We run three assembly halls and move heavy parts carriers between conveyor stations with forklifts. We want to replace them with a roller conveyor transport AMR: a driverless vehicle that carries one carrier and exchanges it with a station by itself.

1. Carry 1,000 kg on a flat-bottomed carrier, 800 mm long in the direction of transfer and 600 mm wide. Its centre of mass lies up to 500 mm above the rollers.
2. Load and unload on both sides. Station roller tops can be set from 690 to 720 mm above the floor. Once docked, an exchange takes at most 10 s.
3. A carrier must stay aboard if the rollers overrun.
4. Aisles allow 950 mm width and 1,450 mm length. It must turn round within a 1,500 mm circle.
5. Empty mass at most 450 kg, because of our goods lift.
6. Travel at 1.1 m/s or more fully laden, and climb 3% ramps.
7. Floors are dry, dusty concrete. Any one wheel may meet a bump or hollow of 10 mm, and all wheels must keep bearing.
8. Run 7 hours of mixed duty per charge, averaging 350 W, on a 48 V system. Our charging points have two power contacts 126 mm above the floor, 76 mm apart, and two bridged pilot contacts 36 mm below them.
9. People share the aisles: meet ISO 3691-4, including detection of a person lying down.
10. Staff must be able to free it and push it when its battery is flat.
11. We need 200 a year, at a works cost of no more than 18,000 dollars each.

The designer's answer:

**What 1,000 kg at this height asks for**

I allow 400 kg for the robot, so 1,400 kg or 13.7 kN stands on the floor.

- **Climbing 3%:** 412 N of slope and about 275 N of rolling drag (2%) make 687 N. On two 200 mm wheels that is 34 N m each.
- **Braking at 1.5 m/s²:** 1,400 × 1.5 = 2.1 kN, or 105 N m a wheel.
- **Rollers:** drag of 5% and a gentle start need about 640 N. At a 32.5 mm radius that is 21 N m.
- **Overrun:** a carrier at 0.204 m/s brings about 21 J to whatever stops it.

**Choices that shape the robot**

| Question | Option | Verdict |
|---|---|---|
| Keeping six wheels down | Rigid chassis | A 10 mm hollow unloads a drive wheel |
| | Spring-loaded drive wheels | 2.1 kN of braking at a friction of 0.4 needs 5.3 kN on them. The empty robot weighs 3.9 kN, so such springs would lift it |
| | Two rockers and a swinging front beam | Chosen: wheel load grows with payload |
| Driving seven rollers | A motor in each | Seven motors and drivers to buy |
| | One gearmotor and chains | Chosen, for cost |
| Holding the carrier | Roller brake alone | Cannot stop a carrier that slides |
| | A rising stop on each side | Chosen |
| Plan of the ends | Square, 850 × 1,260 mm | Corners sweep 1,520 mm: too wide |
| | Faceted and rounded | Chosen: 1,333 mm |
| Outer skin | Moulded shells | Each mould is paid for by only 200 robots a year |
| | Rolled and bent sheet | Chosen: no moulds |

**Three pivots under the load**

Each rocker carries a drive wheel and a rear caster. Its pivot lies 175 mm behind the wheel axis. Both front casters sit on a beam that swings about its middle. The chassis therefore stands on three points.

With the casters trailing, the rocker pivots take about 70% of the weight and pass 64% of that to the drive wheels. This gives 45%, about 3.1 kN a wheel. The reducer's output flange is rated at 8 kN, and each caster at 500 kg. Even if one rocker bore the share of both, with the carrier against the rear guide, its wheel would take at most 6.9 kN and its caster 4.6.

A 10 mm bump turns a rocker about 1.6° relative to the chassis, of 3° available. It turns the front beam 1°, of 2°.

The pins are 25 mm, in self-lubricating bushes. The walls that hold them are welded to ±2 mm, so shim packs take up the gap.

**Traction**

A 750 W, 2.4 N m servo motor through 25:1 gives 54 N m rated and 160 N m peak at each wheel. That covers the 34 and 105 N m above. At 3,000 rpm the wheel turns at 120 rpm, or 1.26 m/s. The 4 N m spring brake holds 100 N m at the wheel.

The reducer's own bearings carry the wheel, so the motor shaft sees no weight. The rim is dished round the reducer.

**A deck that a carrier can cross**

The seven 65 mm rollers stand at 127 mm, ten pitches of 08B chain, so each short loop closes with 36 whole links. Their tops are at 702.5 mm.

If a stiff carrier rests on only three rollers, each takes 3.3 kN. The fixed 20 mm axle then sees 1.64 kN × 28 mm ÷ 785 mm³ = 58 MPa at the front bearing. On its way from a lower station, the carrier may rest on the end roller alone: 175 MPa, where even normalised C45 yields only above 300, and 4.9 kN a bearing, of 6.55. How far the robot then leans, and whether it can tip, has to be worked out.

The 400 W motor through 50:1 gives 55 N m against the 21 needed. One chain wraps the middle roller and its left neighbour, with an idler between them. At the 80 N m peak the chain pulls 80 ÷ 0.0326 = 2.5 kN. The idler bears at most twice that, within its bearing's 6.55 kN static rating.

The load guides stand 700 mm apart, with a lead-in at each end that opens to 732 mm. At 740, only 4 mm would be left between its mouth and the first chain.

A fixed guard stands in the 8 mm between them, 4.5 from the mouth and 1.5 from the chain. If it hung between the two chain rows, a hand could be drawn into the first. It therefore covers both, with tongues that reach down between the hubs.

**A stop that gives**

A rigid stop would turn 21 J into a far higher force. The stop is therefore a leaf spring of wear steel, on two ball carriages. I estimate that the force then peaks near 10 kN with the deck still driving; this is to be tested.

The leaf is 150 mm wide and 6 mm thick above its step: 10 kN × 60.5 mm ÷ 900 mm³ = 670 MPa. At the upper carriage screws it is 7.7 mm thick and 148 mm wide between the holes, and a sum that leaves out the countersinks gives more: 10 kN × 120 mm ÷ 1,462 mm³ = 820 MPa. Less the countersinks' full 18 mm each, 112 mm are left: 1,084 MPa. I estimate that this steel springs back from 1,200 MPa, which is too close: its guaranteed yield must be had, and the leaf strengthened there if need be. Each carriage takes 10 kN × 150 mm ÷ 2 = 750 N m, of 920. Guide makers ask for a factor of 3 or more under shock, so carriages for more than 2,250 N m are needed: longer ones must reach lower, as the end roller is just above, and that lengthens the 150 mm. Their size and room have to be settled together.

Raised, the stop stands 29.5 mm above the rollers. Its 40 mm stroke takes it 10.5 mm below them.

**Materials and processes at 200 a year**

| Pieces | Material | Process and what it asks |
|---|---|---|
| Chassis plates | S235 | Laser and weld; pivot holes reamed in line afterwards |
| Rockers, caster beam, stop beams | S355 | Laser or saw, weld; bush and reducer seats bored after welding |
| Pivot pins | 42CrMo4 | Turn, harden, grind |
| Wheel rims and tyres | Cast iron, TPU | Sand cast and turn; draft and a web that feeds the rim; tyre moulded on |
| Rollers | S235 tube, S355 hubs | Saw, turn, mill teeth, weld |
| Load stops | Wear steel, 450 HB | Laser, then mill flat |
| Platform | Aluminium 5052-H32 | Laser, drill, tap |
| Skins | DC01, 1.5 and 2 mm | Laser, roll or bend, paint |
| Electrical plates | Galvanised DX51D | Laser, bend; no later coat |

Motors, reducers, casters, linear guides, actuators, battery, scanners and controls are bought, except for one interface board.

**Power, leads and dirt**

The 51.2 V, 54 Ah battery lies low between the inner webs and slides onto a blind-mate connector. Electronics stand on two upright plates above the platform.

The platform is closed over the wheels, and a pan lies under the rollers, so most dust from either stays off the electronics. Cables rise through the platform's middle window, except for the charging lead, which has a socket of its own in the platform. Wheel leads are clamped on the chassis and flex between there and the rocker. Hood leads hang in loops, so a hood lifts 250 mm while plugged in.

**Building and servicing it**

1. Weld, machine and coat the chassis, then hang the beam and rockers from below.
2. Lay on the platform and the electronics. Set the upper frame on three dowels.
3. Fit the rollers, close the chains and lay the cables.
4. Slide in the battery, then fit hatches, hoods and skins.

A wheel comes off sideways once its side skirt is removed. The battery leaves at the rear, behind the skirt and hatch.

**Check against the brief**

| Need | Verdict |
|---|---|
| 1. Payload and carrier | Sizes met: 831 mm between stops, 700 mm between guides. Roller axles, reducers and casters hold by calculation; the frame, and braking with the high load, to be tested |
| 2. Stations, 10 s | Both sides served: each has a stop, an optical link and a dock switch. Height met, 702.5 mm. About 880 mm of travel takes 4.3 s and the stop's two strokes 2.3 s; total to be tested. The robot's lean under a carrier from a lower station is to be worked out |
| 3. Overrun | **Missed for now:** the carriages bear 920 N m, not the 2,250 that shock asks for. Nor is the leaf shown to hold: its stress comes within a tenth of the estimated limit at the estimated 10 kN, which is to be tested |
| 4. Size | Met as drawn: 856 mm over screw heads, 1,292 mm over the rear stop button, 1,333 mm turning circle. To be worked out again with the scanners at the corners |
| 5. Mass | About 400 kg, estimated; to be weighed. That is over the 350 kg I aimed for |
| 6. Speed, ramps | Met by calculation: 1.26 m/s, 34 of 54 N m |
| 7. Floors | Met by calculation for one wheel at a time, with a twin caster counted as one. On a bump under half a caster, its other half may lift, which misses the need as written. Is it enough for you if the caster as a whole bears? |
| 8. Seven hours | 2,765 Wh ÷ 350 W = 7.9 h when new; to be tested. Worn to 80%, the usual end of life, the pack gives 6.3 h, so a larger one or an earlier change has to be settled. Contact positions met |
| 9. ISO 3691-4 | **Missed in part:** a person lying down is not detected, nor anyone in the wedge beside each flank; the chains' lower run can still be reached from under the rollers. The rest is to be tested |
| 10. Pushing | Push force to be tested. A key switch lifts the brakes; with a flat battery, an outside 24 V supply feeds it through a service socket |
| 11. Cost | Not costed; that has to be done before release. Sheet skins, one deck motor and bought drives serve it |

**Weak spots I accept or pass on**

- The scanner windows begin 258 mm above the floor, in the slot between skirt and platform. A wedge beside each flank is also unseen. Slow docking and guarded stations reduce these risks but do not remove them. Both scanners must move to opposite corners, with beams under 200 mm, to see a lying person and both flanks. The skirts reach up to 246 mm and would block these beams, so they must end below them; how far the scanners stand out there has to be worked out. None of this is in the model that follows yet, nor are larger stop carriages or a sill under the chain guard; all three hold up its release.
- Driven without a pause and fully laden, it runs for about 4.5 h.
- Braking in reverse, the front casters lift at an estimated 2.1 m/s², or about 1.7 with the carrier against the rear guide, so a ramp of 1.5 would do on the level. Backing down a 3% slope adds 0.29, and 1.79 would lift them. In reverse the ramp is therefore set to 1.2, which makes 1.49 with the slope. That takes 1.26² ÷ 2.4 = 0.66 m, for which the fields are already sized; where dust allows no more than 1.2 on the level, a 3% slope leaves 0.91 and takes 0.87 m, so both fields must be lengthened and tried there. If the ramp fails, the spring brakes give 2 × 100 N m ÷ 0.1 m = 2 kN, or 1.43 on 1,400 kg, and drag adds 0.2. That is too near 1.7, and a lighter carrier is braked harder still, so this stop is to be tested in reverse too, and the brakes' torque worked out anew for part loads. If the casters do lift, the rockers meet their buffers.
- The chain guard is open under each hub, so that it lifts off upward. The deck has torque only while docked. A hand that reaches down between the rollers and in under one can still be drawn into the chains' lower run then. A sill on the pan must close this gap; how it passes the jack screw and the drive chain's window has to be worked out. Whether the guard's tongues stay off the chain when someone leans on them is to be tested.

design.py (build123d, millimetres) builds the pieces and their assembly, and ends with product, the parts list, where each made piece names the folder of its shop programs. Part 1 of 4:

FILE: design.py
"""Roller-deck transport robot for 1,000 kg. x to the right, y to the rear, z up, origin on the floor between the drive wheels.

Pieces that come as a pair are drawn for the front or the right side; the other copy is the same piece, shifted or turned round.
"""

import math
from functools import cache

from build123d import *


CLEAR = {3: 3.4, 4: 4.5, 5: 5.5, 6: 6.6, 8: 9, 10: 11, 12: 13.5}  # ISO 273 clearance holes
PITCH = {3: 0.5, 4: 0.7, 5: 0.8, 6: 1, 8: 1.25, 10: 1.5, 12: 1.75}
RIVET_NUTS = {5: (7, 13), 6: (9, 15), 8: (11, 17)}  # hole and length; countersunk, for the tubes
CLINCH_NUTS = {4: (5.4, 7.9), 5: (6.4, 8.7)}  # hole and body, for sheet
COVER_HOLE = 6.5  # for M5, with room to line the skin up on the welded frames
COUNTERSINK = {6: 13.5, 8: 18}  # for ISO 10642

# ---------------------------------------------------------------- outside
HALF_W = 425
HALF_L = 630  # the rear end is like the front
PLAN_ARCS = [(135, 16), (490, 28), (75, 46)]  # radius and angle of blend, facet and corner
PLAN_LAND = 3  # flat between two rolled arcs
CLEARANCE = 30
LEDGE_Z = 246
PLATFORM_Z, PLATFORM_T = 310, 10
BODY_Z = PLATFORM_Z + PLATFORM_T
SEAM_Z, SEAM_GAP = 550, 3
HOOD_Z = SEAM_Z + SEAM_GAP
TOP_Z = 775
SIDE_TOP_Z, SIDE_LIP = 652, 12  # the lip stands 4 from the end roller, too close for a finger
SKIRT_T, COVER_T, GUIDE_T = 2, 1.5, 3
JOINT_Y, JOINT_GAP, JOINT_SCREW = 430, 2, 8.5  # upright seams between end and side panels
BAY_Y, FLARE_X, FLARE_Y, GUIDE_Z = 350, 303, 366, 730  # the chain guard stands behind the mouth of the lead-in
SENSOR_XS, SENSOR_Z, SENSOR_SLOT = (-392, 0, 392), 757, (42, 14)
SENSOR_LAMP_D, SENSOR_LAMP_DOWN = 4, 14  # a small hole under each slot
CONSOLE_Z, CONSOLE_HALF, CONSOLE_SLOPE, CHEEK_ANGLE = 598, 152, 45, 31
SCREEN, SCREEN_GLASS, SCREEN_CUT, SCREEN_UP = (286, 228), (196, 142), (260, 200), 124
SCREEN_BEZEL, SCREEN_DEPTH = 6, 40
SCREEN_SCREWS = [(x, y) for x in (-115, 115) for y in (-45, 45)]
SCREEN_PLUGS = [(40, -20), (70, -20)]
BUTTON_L, BUTTON_TRAVEL = 42, 4
STOP_BUTTON_AT = (-62, 138)  # on the left cheek: from the crease, up the slope
PANEL_HOLE, PANEL_KEY = 22.3, (3.2, 24.1)  # IEC 60947-5-1 mounting hole, and its key recess
POWER_BUTTON_Z = 114
SKIRT_FRONT_SCREWS = [(-142, 236), (142, 236)]
SKIRT_SCREW_ZS, COVER_SCREW_ZS, HOOD_SCREW_ZS = (75, 205), (345, 515), (572, 607)
REAR_SLOPE_Y, REAR_SLOPE = 405, 20
REAR_PANEL_XS, REAR_PANEL_Z = (-90, -30, 30, 90), 625  # stop button, reset, brake release, service socket
ISOLATOR_X, ISOLATOR_Y, ISOLATOR_Z, ISOLATOR_HOLE, ISOLATOR_T = -90, HALF_L - 3, 410, 44, 3  # on a bracket behind the rear cover
ISOLATOR_SCREWS = [(ISOLATOR_X + x, 545) for x in (-22, 22)]
CHARGER_SCREWS, CHARGER_POLE_X, CHARGER_POLE_UP, CHARGER_PILOT_DOWN = [(-62, 0), (62, 0)], 38, 12, 24
ANTENNA_DOWN = 175  # along the rear slope
RIB_W, RIB_END_Y, FOOT_RIB_T = 25, 455, 3
FOOT_RIB_SCREWS = [(-110, -615), (110, -615)]
SCANNER_Y, SCANNER_D, SCANNER_Z = 563, 104, 190

# ---------------------------------------------------------------- chassis, all of it
PLATE_T, BULKHEAD_T, PAD_T = 6, 10, 12
BOX_Y = 450
INNER_X, OUTER_X = 160, 392  # inner faces of the webs
FLOOR_Z = CLEARANCE + PLATE_T
BAY_IN_Y = BOX_Y - BULKHEAD_T
OPENING, LEG_X = (155, 284), 184  # half width and top of the battery's opening; half width across the bulkheads' legs
HATCH_T = 3
HATCH_SCREWS = [(x, z) for x in (-175, 175) for z in (70, 270)]
HATCH_DOWEL, HATCH_DOWELS = (6, 16), [(x, 170) for x in (-174, 174)]
SHELF_T, SHELF_HALF, SHELF_DEPTH, SHELF_Z = 5, 60, 40, SCANNER_Z - 2
SCANNER_CABLE_Z, GROMMET_HOLE = 270, (54, 24)  # an M12 plug passes beside the other leads
SCANNER_SCREWS = [(x, -SCANNER_Y + y) for x in (-38, 38) for y in (-38, 38)]
LEVELLING_SCREWS = [(x, -SCANNER_Y + y) for x in (-22, 22) for y in (-38, 38)]
TUBE, TUBE_WALL, TUBE_R = 40, 3, 4.5  # EN 10219 hollow section
HEAVY_WALL = 4  # of the caster beam and the stop beams
# Three dowels stand in slots that point at the middle, so they find the frame whatever the weldments' lengths; the bolts' holes are one size up.
FOOT_BOLTS, FOOT_HOLE = [(352, 424), (374, 378)], 13.5
FOOT_DOWEL, FOOT_DOWEL_AT, FOOT_SLOT, DOWEL_PLAY = (8, 28), (348, 394), (15, 8.4), 0.2
FOOT_DOWELS = [(sx * FOOT_DOWEL_AT[0], sy * FOOT_DOWEL_AT[1]) for sx, sy in ((1, 1), (-1, -1), (1, -1))]
STRAP_AT = (-135, 75)
SKIRT_POST_ZS = (55, 225)
AIR_WINDOW = (280, 840)
CABLE_BAR_Y, CABLE_BAR_Z, CLAMP_H, CLAMP_SCREW_XS = -112, 218, 29, (92, 144)
WHEEL_LEADS = {"motor": (9, 118, 236), "brake": (5, 134, 220.5), "encoder": (6, 102, 221)}  # diameter, x and z in the clamp

# ---------------------------------------------------------------- running gear, all of it
TRACK, WHEEL_D, WHEEL_W, TREAD_R = 640, 200, 65, 3
AXLE_Z = WHEEL_D / 2
RIM_D, RIM_IN, RIM_WEB, RIM_SEAT, RIM_PILOT, RIM_BOLTS = 186, 162, 10, 20, 50, 72
RIM_GROOVE, RIM_GROOVE_ZS = (4, 1), (-18, 0, 18)  # width and depth; they key the tyre
WHEEL_RATIO = 25
REDUCER_PILOT, REDUCER_FLANGE, REDUCER_BOLTS = 100, 140, 118
MOTOR_SQUARE, MOTOR_PILOT, MOTOR_BOLTS, MOTOR_SHAFT = 80, 70, 90, 19  # IEC 80 mm servo flange
MOTOR_L, BRAKE_L, ENCODER_L = 108, 38, 24
ROCKER_X, ROCKER_TOP, ROCKER_SWING = 262, 190, 3
ROCKER_ROOM = 20  # under the rear bulkhead, which stops a rocker at 4.2 degrees, when its buffer is squeezed by a quarter
MOTOR_ROOM_Y, MOTOR_ROOM_X = 52, 84  # in floor and inner webs
# The chassis stands on three pivots: two rockers and the caster beam. With 1,000 kg whose centre is 500 above the rollers, the drive wheels carry
# 45% at rest. The rockers' pivots lie high, so that braking presses the wheels down: the safety ramp of 1.5 m/s2 needs a friction of 0.4.
# Braking in reverse, the front casters lift at 2.1 m/s2, or about 1.7 with the carrier against the rear guide, and the rockers then meet their buffers.
# The ramp in reverse is therefore 1.2; the spring brakes give 1.6 with the drag.
PIVOT_Y, PIVOT_Z, PIN_D, PIN_FIT = 175, 225, 25, 0.04  # H8/f7
PIVOT_GAP = OUTER_X - INNER_X - PLATE_T  # between the walls that carry a pin; it is welded to +-2
SHIM = (25.1, 35, 2)  # DIN 988; each pack is made up from 0.8 to 3.2 thick, to leave the end play
BUSH_D, BUSH_L, BUSH_FLANGE_D, BUSH_FLANGE = 32, 30, 38, 4  # ISO 4379 type F
BOSS_D, BOSS_BORE, BOSS_SPIGOT, END_PLAY = 45, 31, 42, 0.2
KEEPER_DEPTH, KEEPER_SLOT, KEEPER_SCREWS = 5, 6.6, [(-22, 24), (22, 24)]  # beside and below the pin
BUFFER_YS, BUFFER_D, BUFFER_H, BUFFER_STUD = (70, 410), 40, 20, 20
ROCKER_CLAMP_HOLES = [(110, 140), (300, 170)]
CASTER_X, CASTER_Y, CASTER_H = 280, 450, 135
CASTER_BEAM_Y, CASTER_BEAM_HALF, CASTER_BEAM_H, CASTER_BEAM_SWING = 405, 340, 70, 2  # it follows 20 of twist between the front casters
CASTER_BEAM_ROOM, CASTER_BAY_TOP = 17, 240  # the front bulkhead stops it at 2.8 degrees; the inner webs pass over it
CASTER_WHEEL, CASTER_TRAIL, CASTER_PLATE, CASTER_PLATE_T = 100, 35, (132, 106), 6
CASTER_HOLES = [(x, y) for x in (-52.5, 52.5) for y in (-40, 40)]  # 105 x 80 caster plate
BATTERY, BATTERY_Y = (300, 360, 220), 56
BATTERY_SCREWS = [(x, 28) for x in (-60, 60)]  # in its end faces, from the floor
BATTERY_PIN, BATTERY_PLAY, BATTERY_GUIDE_T = (6, 24), 1, 8
BATTERY_LUGS, LUG = [(125, -150), (-125, 150)], (8, 36, 24)
OUT_STOP_SCREW = (BATTERY_LUGS[0][0], 297)
BRACKET_T, BRACKET_HALF, BRACKET_SCREWS = 3, 80, [(x, 19) for x in (-35, 35)]
CONNECTOR, CONNECTOR_Z, CONNECTOR_NOSE, CONNECTOR_BACK = (50, 20), 58, 12, 30  # the battery slides onto it, once its pins have found their holes
CONNECTOR_SCREWS, BATTERY_PLUGS = [(-36, 0), (36, 0)], {"plus": -17, "CAN": 0, "minus": 17}
CONTACT_PIN, CONTACT_PINS = (6, 10), [(x, 0) for x in BATTERY_PLUGS.values()]  # the middle one carries the CAN pair

# ---------------------------------------------------------------- upper frame, all of it
POST_X = HALF_W - COVER_T - TUBE / 2
FOOT_Z = BODY_Z + PLATE_T
FRAME_Z, SIDE_BEAM_Z, TIE_X, MOTOR_BEAM_Y, MOTOR_BEAM_T = 600, 385, 180, 346, 20  # the drive chain passes 17 from the left tie
KEY_HOLE = 18  # an M10 screw passes on the tip of its driver
POST_TOP = 622  # below the chains
COVER_LUG, COVER_LUG_THREAD, COVER_LUG_SCREWS = 16, 13, [(y, FRAME_Z - TUBE / 2) for y in (-135, 135)]
STOP_BEAM_W = 60
PAN_T, PAN_SCREW_YS = 1.5, (-250, 0, 250)
PAN_SCREWS = [(x, y) for x in (-TIE_X, TIE_X) for y in PAN_SCREW_YS]
CHAIN_WINDOW_HALF, PAN_RIM_H, TRAY_Z, TRAY_OVER = 100, 14, 405, 12  # the drip tray reaches so far past the pan's window

# ---------------------------------------------------------------- roller deck
ROLLERS, ROLLER_PITCH, ROLLER_D, ROLLER_Z = 7, 127, 65, 670
ROLLER_XS = [ROLLER_PITCH * (k - ROLLERS // 2) for k in range(ROLLERS)]
ROLLER_WALL, TUBE_END_Y, HUB_END_Y, HUB_D, HUB_BORE, HUB_SPIGOT = 3, 366, 412, 52, 40, 12
PLAIN_HUB_L, COLLAR, ROLLER_FLOAT = 30, (32, 14), 0.2  # DIN 705 collar, set with a feeler
BEARING_6204 = (20, 28.6, 47, 14)  # bore, inner ring, outside, width
AXLE_D, _, BEARING_D, BEARING_W = BEARING_6204
AXLE_FLATS, AXLE_FLAT_L, AXLE_BOLT = 14, 4.5, 8
LARGE_WASHERS = {6: (6.4, 18, 1.6), 8: (8.4, 24, 2), 10: (10.5, 30, 2.5)}  # ISO 7093
BEARING_TIGHT = 0.012  # M7 seats, as the outer rings turn under their load
RAIL_Y, RAIL_T, RAIL_TOP, RAIL_HALF, GUIDE_BAR_TOP = 417, 5, 726, 420, 740
RAIL_SCREWS, RAIL_HOLE = [(x, -438) for x in (-318, -64, 64, 318)], 8.5
GUIDE_BAR_SCREWS = [(x + ROLLER_PITCH / 2, 711) for x in ROLLER_XS[:-1]]
CHAIN_PITCH, CHAIN_ROLLER, CHAIN_PLATE, CHAIN_W, CHAIN_GAP = 12.7, 8.51, 11.8, 16, 7.75  # ISO 606 08B
TEETH, TOOTH_W, TOOTH_TIP_D = 16, 7, 69.5
PITCH_R = CHAIN_PITCH / 2 / math.sin(math.pi / TEETH)
ROW_YS = (382, 405)  # the chains stand above the rollers, so both rows lie behind the mouth of the lead-in
LOOPS = [(0, 0), (1, 1), (3, 1), (4, 0), (5, 1)]  # the left roller and the row of each short chain
DRIVEN = (2, 3)  # the two rollers on the drive chain
DECK_MOTOR_X = (ROLLER_XS[DRIVEN[0]] + ROLLER_XS[DRIVEN[1]]) / 2
DECK_MOTOR_Z, IDLER_Z, MOTOR_PLATE_T = 489, 570, 12
DECK_RATIO, DECK_MOTOR_L = 50, 70
DECK_PEAK = 80  # N m
GEARHEAD, GEARHEAD_BOLTS, GEARHEAD_SHAFT, KEY_W = 90, 104, 18, 6  # 90 mm gearhead, DIN 6885 key
MOTOR_PLATE_SCREWS = [(DECK_MOTOR_X + x, FRAME_Z - TUBE / 2) for x in (-49, 49)]
PLATE_RECESS, GEARHEAD_RECESS = (32, 22, 6), (16, 3)  # they sink the screws' heads out of the chain's plane
TRAY_SCREWS = [(DECK_MOTOR_X + x, FRAME_Z - TUBE / 2) for x in (-85, 85)]
JACK_LUG, JACK_Z = (40, 36, 12), 594  # the lug on the motor beam, and the edge on which its screw presses
GUARD_SCREWS = [(x, -385) for x in (-300, -90, 90, 300)]
SENSOR_SPOTS = [(x, -385 if x else -365) for x in SENSOR_XS]
SENSOR_SCREWS = [(x + dx, y) for x, y in SENSOR_SPOTS for dx in (-15, 15)]
STOP_X, STOP_T, STOP_HALF, STOP_TOP = 421.5, 6, 75, 732
STOP_STROKE, STOP_FOOT_Z, STOP_WINDOW_Z = 40, 502, 590
STOP_ROOT_T, STOP_ROOT_HALF, STOP_TAPER_ZS, STOP_STEP_Z, STOP_STEP_R = 7.7, 92, (600, 630), 648, 4  # below the rollers the leaf is thicker and wider
STOP_OVERRUN = 10000  # N: 1,000 kg arrive at the deck's speed, and the deck drives on at its peak
SLIDE_RAIL, SLIDE_Y, SLIDE_HOLE_ZS, SLIDE_END, SLIDE_THREAD = (28, 26), 58, (460, 540, 620), 10, 15  # HGR30T profile rails, tapped from below
CARRIAGE, CARRIAGE_H, CARRIAGE_HOLES, CARRIAGE_THREAD = (60, 120.4), 45, (40, 60), 10  # HGH30HA
STOP_PAD_T, STOP_PAD_HALF, STOP_PAD_ZS, SLIDE_SHOULDER = 10, 82, (442, 633), 2
UP_SENSOR_AT, UP_SENSOR_GAP, UP_SENSOR_L = (-106, 516), 2.5, 65  # M12
STOP_BLOCK, STOP_BLOCK_Z = (37, 35, 25), 598
ACTUATOR, ACTUATOR_SCREWS = (36, 40, 140), [(y, 452) for y in (-28, 28)]
LINK_Y = 250  # optical link to the station; the dock switch lies as far the other way

# ---------------------------------------------------------------- electrics, all of it
PANEL_T, PANEL_HALF, PANEL_FOOT = 2, 345, 85
PANEL_X = TIE_X + TUBE / 2 + PANEL_T  # the face that carries the units
PANEL_SCREW_YS, DUCT_SCREW_YS, DUCT_HALF = (-300, 300), (-250, 250), 320
UNIT_Z, EAR, PLUG = 428, 14, 12  # lower edge of the units, their screw ears, the length of a plug
SPEAKER_AT, SPEAKER_SCREW_X = (-125, -560), 42
CHARGE_RELAY, CHARGE_AT, CHARGE_SOCKET, CHARGE_SCREW_X = (100, 52, 50), (80, 500), 26, 58
CHARGE_PLUGS = {"plus": -25, "coil": 0, "minus": 25}
SPEAKER_SCREWS, CHARGE_SCREWS = ([(x + dx, y), (x - dx, y)] for (x, y), dx in ((SPEAKER_AT, SPEAKER_SCREW_X), (CHARGE_AT, CHARGE_SCREW_X)))
BOARD, BOARD_T, BOARD_R, BOARD_AT, STANDOFF = (140, 90), 1.6, 3, (250, 490), 12
BOARD_HOLES = [(x * (BOARD[0] / 2 - 5), y * (BOARD[1] / 2 - 5)) for x in (-1, 1) for y in (-1, 1)]
BOARD_PLUGS = {"24 V": (-50, -36), "left stop": (-24, -36), "right stop": (8, -36), "CAN": (40, -36),
               "sensor 1": (-16, 36), "sensor 2": (4, 36), "sensor 3": (24, 36), "sounder": (45, 36)}
# place along the plate, width, height, depth, plugs along the lower edge
AMPLIFIER_PLUGS = ["48 V", "24 V out", "STO out", "CAN out", "motor", "brake", "encoder", "speed", "24 V", "STO", "CAN"]
POWER_UNITS = {
    "Fuse": (-320, 44, 100, 36, ["in", "out"]),
    "Contactor": (-255, 76, 80, 66, ["in", "charge", "tap", "coil", "out"]),
    "Control fuse": (-197, 30, 80, 36, ["in", "out"]),
    "Busbar block": (-122, 104, 60, 48, ["minus", "charge", "converter", "left", "right", "deck", "plus"]),
    "Deck driver": (-18, 90, 115, 56, ["motor", "brake", "encoder", "48 V", "24 V", "STO", "CAN"]),
    "Left amplifier": (92, 100, 115, 56, AMPLIFIER_PLUGS),
    "Right amplifier": (205, 100, 115, 56, AMPLIFIER_PLUGS),
    "Converter": (303, 70, 115, 44, ["plus", "minus", "24 V"]),
}
CONTROL_UNITS = {
    "Computer": (-262, 146, 115, 60, ["button", "drives", "24 V", "LAN", "left link", "right link", "safety", "battery", "board"]),
    "Router": (-139, 90, 95, 36, ["screen", "front", "LAN", "24 V", "rear", "antenna"]),
    "Terminals": (-46, 72, 60, 52, ["in", "screen", "drives", "computer", "router", "safety", "board", "brakes", "release", "socket"]),
    "Brake relay": (21, 45, 100, 56, ["right", "left", "coil", "right in", "left in", "release"]),
    "Safety controller": (110, 116, 105, 78, ["front stop", "front scanner", "wheel STO", "deck STO", "coil", "rear scanner", "rear stop", "right speed", "left speed", "computer", "24 V",
                                              "left dock", "release", "reset", "right dock", "left stop", "right stop", "left stop in", "right stop in", "left up", "right up", "brakes", "charge"]),
}
RAILED = ("Terminals", "Brake relay", "Safety controller")  # these clip on an EN 60715 rail, 35 x 7.5
DIN_RAIL, DIN_Z, DIN_DEPTH = (-88, 172), 462, 7.5
DIN_SCREWS = [(DIN_RAIL[0] + 20, DIN_Z), (DIN_RAIL[1] - 20, DIN_Z)]


# ================================================================ sketches and features
CUT = Mode.SUBTRACT
HERE, HALF_TURN = Location(), Rot(0, 0, 180)
BOTH = (HERE, HALF_TURN)
SIDES = (1, -1)  # right, left
X, Y, Z = Vector(1, 0, 0), Vector(0, 1, 0), Vector(0, 0, 1)


def sin(degrees):
    return math.sin(math.radians(degrees))


def cos(degrees):
    return math.cos(math.radians(degrees))


def tan(degrees):
    return math.tan(math.radians(degrees))


def ring(d, count, start=0):
    """Points on a bolt circle."""
    return [(d / 2 * cos(start + 360 * k / count), d / 2 * sin(start + 360 * k / count)) for k in range(count)]


def mirrored(points):
    """The right half of an outline, completed by its left half."""
    return [*points, *[(-p[0], *p[1:]) for p in reversed(points)]]


def outline(points):
    """A closed outline through (x, y) or (x, y, corner radius)."""
    with BuildSketch(mode=Mode.PRIVATE) as sketch:
        with BuildLine():
            Polyline(*[p[:2] for p in points], close=True)
        make_face()
        for x, y, r in (p for p in points if len(p) == 3):
            fillet(sketch.vertices().sort_by_distance((x, y, 0))[0], r)
    return sketch.sketch


def window(x0, x1, y0, y1, r=0):
    """A rectangle between two corners."""
    with BuildSketch(mode=Mode.PRIVATE) as sketch:
        with Locations(((x0 + x1) / 2, (y0 + y1) / 2)):
            RectangleRounded(abs(x1 - x0), abs(y1 - y0), r) if r else Rectangle(abs(x1 - x0), abs(y1 - y0))
    return sketch.sketch


def centred(size, r=0):
    return window(-size[0] / 2, size[0] / 2, -size[1] / 2, size[1] / 2, r)


def discs(d, points=((0, 0),)):
    with BuildSketch(mode=Mode.PRIVATE) as sketch:
        with Locations(*points):
            Circle(d / 2)
    return sketch.sketch


def slots(length, width, points, rotation=0):
    with BuildSketch(mode=Mode.PRIVATE) as sketch:
        with Locations(*points):
            SlotOverall(length, width, rotation=rotation)
    return sketch.sketch


def panel_holes(points):
    """Holes for 22 mm panel parts, each with the recess that keeps the part from turning."""
    width, over = PANEL_KEY
    return discs(PANEL_HOLE, points) + [window(x - width / 2, x + width / 2, y, y + over - PANEL_HOLE / 2) for x, y in points]


def folded(points, t, r=None):
    """The section of a bent sheet: one face follows the points, the metal lies to their left, r is the inside radius."""
    r = r or t
    ways = [(Vector(b) - Vector(a)).normalized() for a, b in zip(points, points[1:])]
    near, far = [], []
    for p, a, b in zip(points, [ways[0], *ways], [*ways, ways[-1]]):
        q = Vector(p) + Z.cross(a + b) * (t / (1 + a.dot(b)))
        turn = a.cross(b).Z
        radii = ((), ()) if abs(turn) < 1e-9 else ((r + t,), (r,)) if turn > 0 else ((r,), (r + t,))
        near.append((*p, *radii[0]))
        far.append((q.X, q.Y, *radii[1]))
    return outline(near + far[::-1])


def along(axis, sketch, start, end, mode=Mode.ADD):
    """Extrudes a sketch between two places on an axis. It is drawn in (y, z) for X, (x, z) for Y, (x, y) for Z, or on a plane."""
    plane = axis if isinstance(axis, Plane) else {"X": Plane.YZ, "Y": Plane.XZ, "Z": Plane.XY}[axis]
    if isinstance(axis, str) and axis == "Y":
        start, end = -start, -end
    extrude(plane.offset(start) * sketch, amount=end - start, dir=plane.z_dir, mode=mode)


def turned(profile, mode=Mode.ADD):
    """Revolves a profile of (radius, z) about z."""
    revolve(Plane.XZ * outline(profile), Axis.Z, mode=mode)


def at(point, way=Z):
    """The place of a screw or a panel part whose head looks along way."""
    return Plane(origin=point, z_dir=way).location


def countersinks(way, points, depth, d=6):
    """For screws to ISO 10642, whose heads look along way."""
    with Locations(*[at(p, way) for p in points]):
        CounterSinkHole(CLEAR[d] / 2, COUNTERSINK[d] / 2, depth, 90)


def dowel_slot(x, y):
    """It points at the middle of the robot."""
    return slots(*FOOT_SLOT, [(x, y)], math.degrees(math.atan2(y, x)))


def both(places):
    return [half * place for half in BOTH for place in places]


def tapped(d, points, start, end):
    """The tapped holes along z of a bought unit."""
    return [{"male": False, "d": d, "pitch": PITCH[d], "from": [*p, start], "to": [*p, end]} for p in points]


# ================================================================ skirts, covers and hoods
def plan_line(inset, end_y):
    """The front of the body in plan, from one side round to the other: a flat, then blend, facet and corner each way."""
    heading, point, steps = 0, Vector(0, 0), []
    for k, (radius, angle) in enumerate(PLAN_ARCS):
        land = point + Vector(cos(heading), sin(heading)) * (PLAN_LAND if k else 0)
        centre = land + Vector(-sin(heading), cos(heading)) * (radius - inset)
        steps.append([centre + Vector(sin(a), -cos(a)) * (radius - inset) for a in (heading, heading + angle / 2, heading + angle)])
        heading, point = heading + angle, steps[-1][-1]
    shift = Vector(HALF_W - inset - point.X, inset - HALF_L)
    right = [[p + shift for p in arc] for arc in steps]
    arcs = [[Vector(-p.X, p.Y) for p in arc[::-1]] for arc in right[::-1]] + right
    with BuildLine(mode=Mode.PRIVATE) as line:
        last = Vector(inset - HALF_W, -end_y)
        for arc in arcs:
            Line(last, arc[0])
            ThreePointArc(*arc)
            last = arc[-1]
        Line(last, (HALF_W - inset, -end_y))
    return line.wire()


def plan(inset, end_y):
    """The area inside that line."""
    line = plan_line(inset, end_y)
    with BuildSketch(mode=Mode.PRIVATE) as sketch:
        with BuildLine():
            add(line)
            Line(line @ 0, line @ 1)
        make_face()
    return sketch.sketch


def band(t, end_y):
    return plan(0, end_y) - plan(t, end_y)


def rib(inset=COVER_T, width=RIB_W):
    return (plan(inset, 0) - plan(inset + width, 0)) & window(-HALF_W, HALF_W, -HALF_L, -RIB_END_Y)


def side_holes(zs, y=JOINT_Y + JOINT_SCREW):
    along("X", discs(COVER_HOLE, [(-y, z) for z in zs]), -HALF_W, HALF_W, CUT)


def sheet_on(faces, t, way):
    """Sheet of thickness t with square edges, on that side of the faces to which way points."""
    skin = Shell(faces)
    facing = max((face.normal_at().dot(way) for face in skin.faces()), key=abs)
    return Solid.thicken(skin, math.copysign(t, facing))


def skirt(holes):
    along("Z", band(SKIRT_T, JOINT_Y + JOINT_GAP / 2), CLEARANCE, LEDGE_Z)
    side_holes(SKIRT_SCREW_ZS)
    along("Y", discs(COVER_HOLE, SKIRT_FRONT_SCREWS) + Pos(0, POWER_BUTTON_Z) * holes, -HALF_L, SKIRT_T - HALF_L, CUT)


def make_end_skirt():
    with BuildPart() as part:
        skirt(panel_holes([(0, 0)]))
    return part.part


def make_rear_skirt():
    """It carries the charging block."""
    with BuildPart() as part:
        skirt(discs(CHARGE_SOCKET + 2) + discs(CLEAR[5], CHARGER_SCREWS))
    return part.part


def make_ledge():
    """The top of an end skirt; its slot slides round the scanner."""
    with BuildPart() as part:
        along("Z", plan(SKIRT_T, JOINT_Y + JOINT_GAP / 2), -SKIRT_T, 0)
        along("Z", window(-OUTER_X - PLATE_T - 1, OUTER_X + PLATE_T + 1, -BOX_Y - HATCH_T - 1, 0), -SKIRT_T, 0, CUT)
        along("Z", slots(2 * SCANNER_Y + SCANNER_D + 4, SCANNER_D + 4, [(0, 0)], 90), -SKIRT_T, 0, CUT)
        along("Z", slots(2 * CHARGE_AT[1] + 20, 20, [(-CHARGE_AT[0], 0)], 90), -SKIRT_T, 0, CUT)  # for the skirt's own lead
    return part.part


def make_side_skirt():
    half = JOINT_Y - JOINT_GAP / 2
    with BuildPart() as part:
        along("Y", folded([(HALF_W, CLEARANCE), (HALF_W, LEDGE_Z), (OUTER_X + PLATE_T + 1, LEDGE_Z)], SKIRT_T), -half, half)
        along("X", discs(COVER_HOLE, [(s * (JOINT_Y - JOINT_SCREW), z) for s in SIDES for z in SKIRT_SCREW_ZS]), 0, HALF_W, CUT)
    return part.part


def make_end_cover():
    with BuildPart() as part:
        along("Z", band(COVER_T, JOINT_Y + JOINT_GAP / 2), BODY_Z, SEAM_Z)
        side_holes(COVER_SCREW_ZS)
    return part.part


def make_rear_cover():
    """It slides off over the isolator's key."""
    with BuildPart() as part:
        add(make_end_cover())
        along("Y", discs(ISOLATOR_HOLE, [(-ISOLATOR_X, ISOLATOR_Z)]), -HALF_L, COVER_T - HALF_L, CUT)
    return part.part


def make_foot_rib():
    with BuildPart() as part:
        along("Z", rib(), 0, FOOT_RIB_T)
        along("Z", discs(CLINCH_NUTS[5][0], FOOT_RIB_SCREWS), 0, FOOT_RIB_T, CUT)
    return part.part


def make_seam_rib():
    with BuildPart() as part:
        along("Z", rib(), 0, COVER_T)
    return part.part


def make_seam_seal():
    """Sponge strip, squeezed by a third under the hood."""
    with BuildPart() as part:
        along("Z", rib(COVER_T, 12), 0, 1.5 * SEAM_GAP)
    return part.part


def make_side_cover():
    half, upper = JOINT_Y - JOINT_GAP / 2, FLARE_Y - JOINT_GAP
    with BuildPart() as part:
        along("Y", folded([(HALF_W, BODY_Z), (HALF_W, SIDE_TOP_Z), (HALF_W - SIDE_LIP, SIDE_TOP_Z)], COVER_T), -half, half)
        for s in SIDES:
            along("X", window(s * upper, s * half, SEAM_Z, SIDE_TOP_Z), 0, HALF_W, CUT)
        along("X", window(-STOP_HALF - 4, STOP_HALF + 4, STOP_WINDOW_Z, SIDE_TOP_Z + 8, 3), 0, HALF_W, CUT)  # the load stop springs outward here
        screws = [(s * (JOINT_Y - JOINT_SCREW), z) for s in SIDES for z in COVER_SCREW_ZS] + [(0, SIDE_BEAM_Z), *COVER_LUG_SCREWS]
        along("X", discs(COVER_HOLE, screws), 0, HALF_W, CUT)
        along("X", slots(90, 5, [(s * y, z) for s in SIDES for y in (150, 260) for z in range(465, 555, 15)]), 0, HALF_W, CUT)  # vents
        along("X", slots(40, 16, [(s * LINK_Y, SIDE_BEAM_Z + TUBE / 2 + 18) for s in SIDES]), 0, HALF_W, CUT)  # for optical link and dock switch
    return part.part


def guide_line(back=0):
    """The load guide in plan, with its lead-in at each end."""
    return mirrored([(-HALF_W + COVER_T, -FLARE_Y - back), (-FLARE_X, -BAY_Y - back)])


def make_load_guide():
    opening = slots(*SENSOR_SLOT, [(0, 0)]) + discs(SENSOR_LAMP_D, [(0, -SENSOR_LAMP_DOWN)])
    with BuildPart() as part:
        along("Z", folded(guide_line()[::-1], GUIDE_T), GUIDE_Z, TOP_Z)
        along("Y", Pos(0, SENSOR_Z) * opening, -FLARE_Y, -BAY_Y, CUT)
        for s in SIDES:
            way = Vector(s * (HALF_W - COVER_T - FLARE_X), BAY_Y - FLARE_Y).normalized()
            middle = Vector(s * FLARE_X, -BAY_Y, SENSOR_Z) + way * ((SENSOR_XS[-1] - FLARE_X) / abs(way.X))
            along(Plane(middle, way, way.cross(Z)), opening, -2 * GUIDE_T, 2 * GUIDE_T, CUT)
    return part.part


def hood_plan():
    """Inside a hood's wall and behind its load guide."""
    line = guide_line(GUIDE_T + 0.05)
    return plan(COVER_T, 0) & outline([*line, (line[-1][0], -HALF_L), (line[0][0], -HALF_L)])


CONSOLE = Plane((0, COVER_T - HALF_L, CONSOLE_Z), X, (0, -sin(CONSOLE_SLOPE), cos(CONSOLE_SLOPE)))  # x across, y up the slope
CHEEK = CONSOLE.location * Pos(-CONSOLE_HALF, 0, 0) * Rot(0, CHEEK_ANGLE, 0)
REAR_TOP = Plane((0, -REAR_SLOPE_Y, TOP_Z), X, (0, -sin(REAR_SLOPE), cos(REAR_SLOPE)))


@cache
def console_hollow():
    """The air above the sunken console: a sloping middle panel between two cheeks."""
    rise = (HALF_W - CONSOLE_HALF) * tan(CHEEK_ANGLE)
    with BuildPart(mode=Mode.PRIVATE) as part:
        along(Plane(CONSOLE.origin, X, -CONSOLE.y_dir), outline(mirrored([(CONSOLE_HALF, 0, COVER_T), (HALF_W, rise), (HALF_W, 2 * rise)])), -HALF_W, 50)
    return part.part


@cache
def rear_hollow():
    """The air above the rear hood."""
    low = TOP_Z - (HALF_L + 10 - REAR_SLOPE_Y) * tan(REAR_SLOPE)
    with BuildPart(mode=Mode.PRIVATE) as part:
        along("X", outline([(-HALF_L - 10, low), (-REAR_SLOPE_Y, TOP_Z, 2 * COVER_T), (0, TOP_Z), (0, TOP_Z + 50), (-HALF_L - 10, TOP_Z + 50)]), -HALF_W - 10, HALF_W + 10)
    return part.part


def hood_wall(hollow, height):
    inside = Shell.extrude(Pos(0, 0, HOOD_Z) * plan_line(COVER_T, FLARE_Y), (0, 0, height - HOOD_Z))
    return sheet_on((inside - hollow).faces(), COVER_T, -Y)


def hood_lid(hollow, height):
    with BuildPart(mode=Mode.PRIVATE) as room:
        along("Z", hood_plan(), HOOD_Z, height)
    return [piece for face in hollow.faces() for piece in (face & room.part or Compound([])).faces()]


def make_front_wall():
    with BuildPart() as part:
        add(hood_wall(console_hollow(), TOP_Z))
        side_holes(HOOD_SCREW_ZS, JOINT_Y)
    return part.part


def make_console():
    with BuildPart() as part:
        add(sheet_on(hood_lid(console_hollow(), TOP_Z - COVER_T), COVER_T, -Z))
        along(CONSOLE, Pos(0, SCREEN_UP) * centred(SCREEN_CUT, 3), -COVER_T, 0, CUT)
        along(Plane(CHEEK), panel_holes([STOP_BUTTON_AT]), -COVER_T, 0, CUT)
    return part.part


def make_front_top():
    under = Plane.XY.offset(TOP_Z - COVER_T)
    opening = under.to_local_coords(section(console_hollow(), under, mode=Mode.PRIVATE))
    with BuildPart() as part:
        along("Z", hood_plan() - opening, -COVER_T, 0)
    return part.part


def make_rear_wall():
    with BuildPart() as part:
        add(hood_wall(rear_hollow(), TOP_Z + 10))
        side_holes(HOOD_SCREW_ZS, JOINT_Y)
        along("Y", panel_holes([(x, REAR_PANEL_Z) for x in REAR_PANEL_XS]), -HALF_L, COVER_T - HALF_L, CUT)
    return part.part


def make_rear_top():
    with BuildPart() as part:
        add(sheet_on(hood_lid(rear_hollow(), TOP_Z + 10), COVER_T, -Z))
        along(REAR_TOP, discs(12.5, [(0, -ANTENNA_DOWN)]), -COVER_T, 0, CUT)
    return part.part


def make_platform():
    """It is closed over the wheels, so that they throw no dirt at the electrics."""
    with BuildPart() as part:
        along("Z", plan(0, 0) + HALF_TURN * plan(0, 0), 0, PLATFORM_T)
        along("Z", centred(AIR_WINDOW, 25), 0, PLATFORM_T, CUT)  # cable ways and air
        along("Z", discs(FOOT_HOLE, [(sx * x, sy * y) for x, y in FOOT_BOLTS for sx in SIDES for sy in SIDES]), 0, PLATFORM_T, CUT)
        for x, y in FOOT_DOWELS:
            along("Z", dowel_slot(x, y), 0, PLATFORM_T, CUT)
        along("Z", discs(COVER_HOLE, [(x, s * y) for x, y in FOOT_RIB_SCREWS for s in SIDES]), 0, PLATFORM_T, CUT)
        along("Z", discs(56, [SPEAKER_AT]) + discs(CHARGE_SOCKET + 2, [CHARGE_AT]), 0, PLATFORM_T, CUT)
        along("Z", discs(4, SPEAKER_SCREWS + CHARGE_SCREWS), 0, PLATFORM_T, CUT)
        along("Z", discs(5, [(s * (PANEL_X + PANEL_FOOT / 2), y) for s in SIDES for y in DUCT_SCREW_YS] + ISOLATOR_SCREWS), 0, PLATFORM_T, CUT)
    return part.part


def make_edge_trim():
    """Lines the platform's middle window, where the cables rise."""
    inside = centred([size - 4 for size in AIR_WINDOW], 23)
    with BuildPart() as part:
        along("Z", centred(AIR_WINDOW, 25) - inside, 0, PLATFORM_T)
        along("Z", centred([size + 16 for size in AIR_WINDOW], 33) - inside, PLATFORM_T, PLATFORM_T + 2)
    return part.part


# ================================================================ what shows on the outside, bought
def make_touchscreen():
    with BuildPart() as part:
        along("Z", centred(SCREEN, 7), 0, SCREEN_BEZEL)
        chamfer(part.edges().group_by(Axis.Z)[-1], 1.5)
        along("Z", centred(SCREEN_GLASS, 2), SCREEN_BEZEL - 4, SCREEN_BEZEL, CUT)
        chamfer(part.faces().sort_by(Axis.Z)[-1].inner_wires()[0].edges(), 2.5)
        along("Z", centred((SCREEN_CUT[0] - 2, SCREEN_CUT[1] - 2), 4), -SCREEN_DEPTH, 0)
        along("Z", discs(14, SCREEN_PLUGS), -SCREEN_DEPTH - PLUG, -SCREEN_DEPTH)
        along("Z", discs(4, SCREEN_SCREWS), -SCREEN_DEPTH, 10 - SCREEN_DEPTH, CUT)
    return part.part


def make_screen_glass():
    with BuildPart() as part:
        along("Z", centred(SCREEN_GLASS, 2), SCREEN_BEZEL - 4, SCREEN_BEZEL - 2.8)
    return part.part


def make_screen_clamp():
    """Screwed to the screen's back, it presses on the console from behind."""
    x = SCREEN_CUT[0] / 2 + 8
    with BuildPart() as part:
        along("Y", folded([(SCREEN_SCREWS[-1][0] - 10, -SCREEN_DEPTH - 2), (x, -SCREEN_DEPTH - 2), (x, -COVER_T)], 2), -55, 55)
        along("Z", discs(CLEAR[4], SCREEN_SCREWS[2:]), -SCREEN_DEPTH - 2, -SCREEN_DEPTH, CUT)
    return part.part


def panel_lug():
    """Lies in the key recess of the mounting hole."""
    width, over = PANEL_KEY
    along("Z", window(0.1 - width / 2, width / 2 - 0.1, 0, over - PANEL_HOLE / 2 - 0.2), 0.1 - COVER_T, -0.1)


def make_stop_button():
    with BuildPart() as part:
        turned([(0, -BUTTON_L), (10, -BUTTON_L), (10, -14), (11, -14), (11, 0), (22, 0), (22, 11), (20, 13), (8, 13), (8, 0), (0, 0)])
        panel_lug()
    return part.part


def make_mushroom():
    with BuildPart() as part:
        turned([(0, BUTTON_TRAVEL + 1), (7.9, BUTTON_TRAVEL + 1), (7.9, 13 + BUTTON_TRAVEL), (23, 13 + BUTTON_TRAVEL), (23, 27, 3), (0, 28)])
    return part.part


PANEL_BARREL = [(0, -30), (10, -30), (10, -14), (11, -14), (11, 0), (16, 0), (16, 1.5), (14, 3)]


def make_push_button():
    with BuildPart() as part:
        turned([*PANEL_BARREL, (11, 3), (11, 2), (7, 2), (7, 3.5), (0, 3.5)])
        panel_lug()
    return part.part


def make_key_switch():
    """Lifts the wheel brakes, so that the robot can be pushed."""
    with BuildPart() as part:
        turned([*PANEL_BARREL, (11, 3), (11, 8), (0, 8)])
        along("Z", centred((2.5, 14)), 2, 8, CUT)  # keyway
        panel_lug()
    return part.part


def make_service_socket():
    """Takes 24 V from outside for the brakes when the battery is flat."""
    with BuildPart() as part:
        turned([*PANEL_BARREL, (8, 3), (8, -9), (0, -9)])
        along("Z", window(-1, 1, 6, 9), -9, 3)  # key
        along("Z", discs(2, [(-3, 0), (3, 0)]), -9, -2)
        panel_lug()
    return part.part


def make_ring_nut(d=22, across=29, height=5):
    with BuildPart() as part:
        with BuildSketch():
            RegularPolygon(across / 2, 6, major_radius=False)
            Circle(d / 2, mode=CUT)
        extrude(amount=height)
    return part.part


def make_scanner():
    """The scanner's foot and the collar round its window."""
    with BuildPart() as part:
        along("Z", centred((100, 100), 8), 0, 48)
        turned([(0, 48), (SCANNER_D / 2, 48), (SCANNER_D / 2, 62), (SCANNER_D / 2 - 6, 68), (0, 68)])
        along("Z", window(-16, 16, 46, 62, 2), 48, SCANNER_CABLE_Z - SCANNER_Z + 9)  # plugs
        along("Z", discs(5, [(x, y + SCANNER_Y) for x, y in SCANNER_SCREWS]), 0, 12, CUT)
    return part.part


def make_scanner_window():
    with BuildPart() as part:
        turned([(0, 68), (39, 68), (45, 104), (45, 110, 3), (0, 110)])
    return part.part


def make_isolator():
    with BuildPart() as part:
        along("Z", centred((54, 54), 6), -45, -ISOLATOR_T)
        along("Z", discs(22), -ISOLATOR_T, 9)
        along("Z", centred((20, 7), 3), 9, 26)  # its key
        along("Z", discs(14, [(-14, 0), (14, 0)]), -45 - PLUG, -45)
        panel_lug()
    return part.part


def make_isolator_bracket():
    """Stands on the platform, so that no cover has the battery's cables on it."""
    knee = 47  # it leans out over the cover's foot rib
    with BuildPart() as part:
        section = [(ISOLATOR_SCREWS[0][1] - 15, BODY_Z), (ISOLATOR_Y - knee, BODY_Z), (ISOLATOR_Y, BODY_Z + knee), (ISOLATOR_Y, ISOLATOR_Z + 35)]
        along("X", folded(section, ISOLATOR_T), ISOLATOR_X - 35, ISOLATOR_X + 35)
        along("Y", panel_holes([(ISOLATOR_X, ISOLATOR_Z)]), ISOLATOR_Y - ISOLATOR_T, ISOLATOR_Y, CUT)
        along("Z", discs(CLEAR[5], ISOLATOR_SCREWS), BODY_Z, BODY_Z + ISOLATOR_T, CUT)
    return part.part


def make_charging_block():
    with BuildPart() as part:
        along("Z", centred((150, 76), 6), 0, 10)
        along("Z", centred((8, 64), 3), 10, 16)  # a rib between the poles
        along("Z", discs(20), -16, 0)  # gland of its lead
        along("Z", discs(5, CHARGER_SCREWS), 0, 8, CUT)
    return part.part


def make_charging_pad():
    with BuildPart() as part:
        along("Z", centred((52, 34), 3), 0, 3)
    return part.part


def make_pilot_pad():
    """It lies lower than the poles, so it makes last and breaks first."""
    with BuildPart() as part:
        along("Z", centred((52, 14), 3), 0, 1)
    return part.part


def make_antenna():
    with BuildPart() as part:
        turned([(0, -14), (6, -14), (6, 0), (25, 0), (24, 13, 5), (0, 14)])
    return part.part


def make_grommet():
    around = lambda more: slots(*[size + 2 * more for size in GROMMET_HOLE], [(0, 0)])
    with BuildPart() as part:
        along("Z", around(1), -2, 0)
        along("Z", around(0), 0, HATCH_T)
        along("Z", around(2.5), HATCH_T, HATCH_T + 2)
        along("Z", around(-3), -2, HATCH_T + 2, CUT)
    return part.part


# ================================================================ chassis
PAD_Z = CASTER_H + PAD_T
CASTER_BEAM_Z, PIVOT_WALL_Y = PAD_Z + CASTER_BEAM_H / 2, PIVOT_GAP - BAY_IN_Y
FLOOR_FRONT, BUFFER_X = PIVOT_WALL_Y - PLATE_T, ROCKER_X + PAD_T / 2
BATTERY_ENDS = (BATTERY_Y, BATTERY_Y + BATTERY[1])
BRACKET_FLOOR_SCREWS = [(x, end + s * y) for end, s in zip(BATTERY_ENDS, (-1, 1)) for x, y in BRACKET_SCREWS]


def buffer_z(top, pivot_z, arm, swing):
    """The height of a buffer's face, whose far edge meets the top of a rocker at the end of its swing."""
    return round(pivot_z + (top - pivot_z) / cos(swing) + (arm + BUFFER_D / 2) * tan(swing), 1)


BUFFERS = [*[(y, buffer_z(ROCKER_TOP, PIVOT_Z, abs(y - PIVOT_Y), ROCKER_SWING)) for y in BUFFER_YS],
           (-CASTER_BEAM_Y, buffer_z(PAD_Z + CASTER_BEAM_H, CASTER_BEAM_Z, BUFFER_X, CASTER_BEAM_SWING))]


def tube(length, width=TUBE, height=TUBE, wall=TUBE_WALL):
    """A length of hollow section along z, from 0."""
    r = TUBE_R * wall / TUBE_WALL
    along("Z", centred((width, height), r) - centred((width - 2 * wall, height - 2 * wall), r - wall), 0, length)


def nut_seats(d, way, points):
    """Countersunk holes for rivet nuts, in the wall of a tube that looks along way."""
    radius = RIVET_NUTS[d][0] / 2
    with Locations(*[at(p, way) for p in points]):
        CounterSinkHole(radius, radius + 1, TUBE_WALL + 1, 90)


def make_floor():
    with BuildPart() as part:
        x, y = INNER_X + PLATE_T, BOX_Y - 20
        along("Z", outline(mirrored([(x, FLOOR_FRONT), (x, y - 30), (LEG_X, y), (LEG_X, BOX_Y)])), 0, PLATE_T)
        along("Z", discs(6, BRACKET_FLOOR_SCREWS), 0, PLATE_T, CUT)
        along("Z", window(-BOSS_D / 2 - 5, BOSS_D / 2 + 5, -BOX_Y, PIVOT_WALL_Y + 2, 3), 0, PLATE_T, CUT)  # the caster beam's boss passes
        for s in SIDES:
            along("Z", window(s * MOTOR_ROOM_X, s * LEG_X, -MOTOR_ROOM_Y, MOTOR_ROOM_Y, 10), 0, PLATE_T, CUT)  # a rocker goes in from below with its motor
    return part.part


def make_inner_web():
    with BuildPart() as part:
        edge = [(FLOOR_FRONT, FLOOR_Z), (BAY_IN_Y, FLOOR_Z), (BAY_IN_Y, PLATFORM_Z), (-BAY_IN_Y, PLATFORM_Z), (-BAY_IN_Y, CASTER_BAY_TOP), (FLOOR_FRONT, CASTER_BAY_TOP, 40)]
        along("X", outline(edge), 0, PLATE_T)  # the caster beam goes in from below
        y = MOTOR_ROOM_Y
        along("X", outline([(-y, 0), (y, 0), (y, 185, 15), (25, 185, 10), (25, 255, 15), (-y, 255, 15)]), 0, PLATE_T, CUT)  # for the motor and its leads
        along("X", window(-180, -90, 75, 185, 25) + window(95, 230, 75, 165, 25) + window(270, 400, 75, 185, 25), 0, PLATE_T, CUT)
        along("X", discs(PIN_D, [(PIVOT_Y, PIVOT_Z)]), 0, PLATE_T, CUT)
    return part.part


def make_pivot_wall():
    """Stands across the floor's front end, and carries the caster beam's pin together with the front bulkhead."""
    with BuildPart() as part:
        along("Y", window(-INNER_X, INNER_X, FLOOR_Z, CASTER_BEAM_Z + 35), 0, PLATE_T)
        along("Y", discs(PIN_D, [(0, CASTER_BEAM_Z)]) + discs(6, [(x, CASTER_BEAM_Z - down) for x, down in KEEPER_SCREWS]), 0, PLATE_T, CUT)
    return part.part

def make_outer_web():
    """With the side skirts off, slings go through its two windows, and toe jacks under its lower edge."""
    with BuildPart() as part:
        along("X", window(-BOX_Y, BOX_Y, 50, PLATFORM_Z), 0, PLATE_T)
        along("X", discs(WHEEL_D + 8, [(0, AXLE_Z)]) + window(-WHEEL_D / 2 - 4, WHEEL_D / 2 + 4, 0, AXLE_Z), 0, PLATE_T, CUT)  # the wheel comes off through here
        along("X", window(-385, -165, 85, 230, 25) + window(235, 385, 85, 185, 25), 0, PLATE_T, CUT)
        along("X", discs(PIN_D, [(PIVOT_Y, PIVOT_Z)]), 0, PLATE_T, CUT)
        along("X", discs(6, [*[(PIVOT_Y + y, PIVOT_Z - down) for y, down in KEEPER_SCREWS], STRAP_AT]), 0, PLATE_T, CUT)
    return part.part


def bulkhead(edge, opening):
    """edge: from the leg up and out to the outer web."""
    along("Y", outline(mirrored([(LEG_X, FLOOR_Z), *edge, (OUTER_X, PLATFORM_Z)])), -BULKHEAD_T, 0)
    along("Y", opening + discs(6, HATCH_SCREWS) + discs(HATCH_DOWEL[0], HATCH_DOWELS), -BULKHEAD_T, 0, CUT)


def make_front_bulkhead():
    """It carries the caster beam's pin, and the casters' pads swing under its sides."""
    high = PAD_Z + CASTER_BEAM_ROOM
    with BuildPart() as part:
        bulkhead([(LEG_X, high, 20), (OUTER_X, high)], window(-45, 45, 245, OPENING[1], 12) + [window(s * 45, s * 145, 65, 205, 25) for s in SIDES])
        along("Y", discs(PIN_D, [(0, CASTER_BEAM_Z)]), -BULKHEAD_T, 0, CUT)
    return part.part


def make_rear_bulkhead():
    """Open for the battery, and higher at the sides, where the rockers pass under it."""
    high = ROCKER_TOP + ROCKER_ROOM
    with BuildPart() as part:
        bulkhead([(LEG_X, 105, 30), (205, 135, 30), (205, high, 20), (OUTER_X, high)], window(-OPENING[0], OPENING[0], 0, OPENING[1], 12))
        countersinks(-Y, [(-OUT_STOP_SCREW[0], -BULKHEAD_T, OUT_STOP_SCREW[1])], BULKHEAD_T)
    return part.part


def make_corner_pad():
    with BuildPart() as part:
        along("Z", outline([(OUTER_X, BAY_IN_Y), (332, BAY_IN_Y), (332, 395), (352, 358), (OUTER_X, 358)]), -PAD_T / 2, PAD_T / 2)
        along("Z", discs(10, FOOT_BOLTS) + discs(FOOT_DOWEL[0], [FOOT_DOWEL_AT]), -PAD_T / 2, PAD_T / 2, CUT)
    return part.part


def make_caster_pad():
    with BuildPart() as part:
        along("Z", centred((CASTER_PLATE[0] + 6, CASTER_PLATE[1] + 6), 8), 0, PAD_T)
        along("Z", discs(10, CASTER_HOLES), 0, PAD_T, CUT)
    return part.part


def make_caster_beam():
    """Carries both front casters and swings on its middle, so that they share their load on any floor."""
    with BuildPart() as part:
        tube(2 * CASTER_BEAM_HALF, TUBE, CASTER_BEAM_H, HEAVY_WALL)
        along("X", discs(BOSS_SPIGOT, [(0, CASTER_BEAM_HALF)]), -TUBE / 2, TUBE / 2, CUT)
    return part.part


def make_cross_tie():
    """Joins an inner and an outer web, and carries a buffer of a rocker or of the caster beam."""
    with BuildPart() as part:
        tube(PIVOT_GAP)
        nut_seats(8, -Y, [(0, -TUBE / 2, BUFFER_X - INNER_X - PLATE_T)])
    return part.part


def make_skirt_post():
    width = HALF_W - SKIRT_T - OUTER_X - PLATE_T
    with BuildPart() as part:
        tube(SKIRT_POST_ZS[1] - SKIRT_POST_ZS[0], width)
        nut_seats(5, X, [(width / 2, s * JOINT_SCREW, z - SKIRT_POST_ZS[0]) for s in SIDES for z in SKIRT_SCREW_ZS])
    return part.part


def make_cable_bar():
    with BuildPart() as part:
        along("Z", centred((2 * INNER_X, 24)) - discs(5, [(s * x, 0) for s in SIDES for x in CLAMP_SCREW_XS]), -PLATE_T, 0)
    return part.part


def make_cable_clamp():
    """Holds a wheel's three leads; they flex between here and the motor."""
    with BuildPart() as part:
        along("Z", window(CLAMP_SCREW_XS[0] - 8, CLAMP_SCREW_XS[1] + 8, -10, 10, 3) - discs(CLEAR[5], [(x, 0) for x in CLAMP_SCREW_XS]), 0, CLAMP_H)
        for d, x, z in WHEEL_LEADS.values():
            along("Y", discs(d, [(x, z - CABLE_BAR_Z)]) + window(x - 1, x + 1, 0, z - CABLE_BAR_Z), -10, 10, CUT)
    return part.part


def make_hatch():
    with BuildPart() as part:
        along("Y", window(-LEG_X, LEG_X, FLOOR_Z + 4, PLATFORM_Z - 6, 4), -HATCH_T, 0)
        along("Y", discs(CLEAR[6], HATCH_SCREWS) + discs(HATCH_DOWEL[0] + DOWEL_PLAY, HATCH_DOWELS) + slots(*GROMMET_HOLE, [(0, SCANNER_CABLE_Z)]), -HATCH_T, 0, CUT)
    return part.part


def make_scanner_shelf():
    """A channel that touches nothing but its hatch; the scanner is levelled on four set screws."""
    low = SHELF_Z - SHELF_DEPTH
    with BuildPart() as part:
        along("Y", folded([(SHELF_HALF, low), (SHELF_HALF, SHELF_Z), (-SHELF_HALF, SHELF_Z), (-SHELF_HALF, low)], SHELF_T), -SCANNER_Y - SCANNER_D / 2, -BOX_Y - HATCH_T)
        along("Z", discs(CLEAR[5], SCANNER_SCREWS) + discs(6, LEVELLING_SCREWS), SHELF_Z - SHELF_T, SHELF_Z, CUT)
    return part.part


def make_skirt_bracket():
    """A hoop round the scanner, which leads knocks on the skirt into the bulkhead."""
    back, front, half = -BOX_Y - HATCH_T, SKIRT_T - HALF_L, OPENING[0] + 6
    with BuildPart() as part:
        along("Z", folded([(-half, back), (-half, front), (half, front), (half, back)], HATCH_T), LEDGE_Z - 40, LEDGE_Z - SKIRT_T - 0.5)
        along("Y", discs(CLINCH_NUTS[5][0], SKIRT_FRONT_SCREWS), front, front + HATCH_T, CUT)
    return part.part


def make_battery_guide():
    """Lies on the floor beside the battery, and steers it onto its pins."""
    x, y = BATTERY[0] / 2 + BATTERY_PLAY, BAY_IN_Y - 1
    with BuildPart() as part:
        along("Z", outline([(x, BATTERY_ENDS[0] + 10), (INNER_X, BATTERY_ENDS[0] + 10), (INNER_X, y), (OPENING[0], y), (x, y - 40)]), -BATTERY_GUIDE_T / 2, BATTERY_GUIDE_T / 2)
    return part.part


def make_battery_ledge():
    """Lies over the battery's edge, and keeps it level when it is more than half drawn out."""
    with BuildPart() as part:
        along("Z", window(INNER_X - 24, INNER_X, sum(BATTERY_ENDS) / 2, BAY_IN_Y - 1), -PLATE_T / 2, PLATE_T / 2)
    return part.part


def make_battery_stop():
    """Catches the battery's front lug. With its screw eased it swings aside, once the battery lies on its skid."""
    x, z = OUT_STOP_SCREW
    with BuildPart() as part:
        along("Y", slots(44, 20, [(x, z - 12)], 90) - discs(6, [OUT_STOP_SCREW]), -PLATE_T, 0)
    return part.part


def make_battery_bracket():
    """The front one carries the battery's connector."""
    with BuildPart() as part:
        along("X", folded([(0, CONNECTOR_Z + 22), (0, 0), (30, 0)], BRACKET_T), -BRACKET_HALF, BRACKET_HALF)
        along("Y", discs(CLEAR[6], BATTERY_SCREWS) + Pos(0, CONNECTOR_Z) * (centred([size + 1 for size in CONNECTOR], 3) + discs(4, CONNECTOR_SCREWS)), 0, BRACKET_T, CUT)
        along("Z", discs(CLEAR[6], BRACKET_SCREWS), 0, BRACKET_T, CUT)
    return part.part


def make_battery_connector():
    """Its pins float in the housing; z runs from the bracket's back, away from the battery."""
    nose = -BRACKET_T - CONNECTOR_NOSE
    with BuildPart() as part:
        along("Z", centred(CONNECTOR, 3), nose, 0)
        along("Z", discs(CONTACT_PIN[0], CONTACT_PINS), nose - CONTACT_PIN[1], nose)
        along("Z", centred([size + 6 for size in CONNECTOR], 4), 0, CONNECTOR_BACK - 6)
        along("Z", centred((2 * CONNECTOR_SCREWS[1][0] + 14, CONNECTOR[1] + 6), 4) - discs(CLEAR[4], CONNECTOR_SCREWS), 0, 3)
        along("Z", discs(14, CONTACT_PINS), CONNECTOR_BACK - 6, CONNECTOR_BACK)
    return part.part
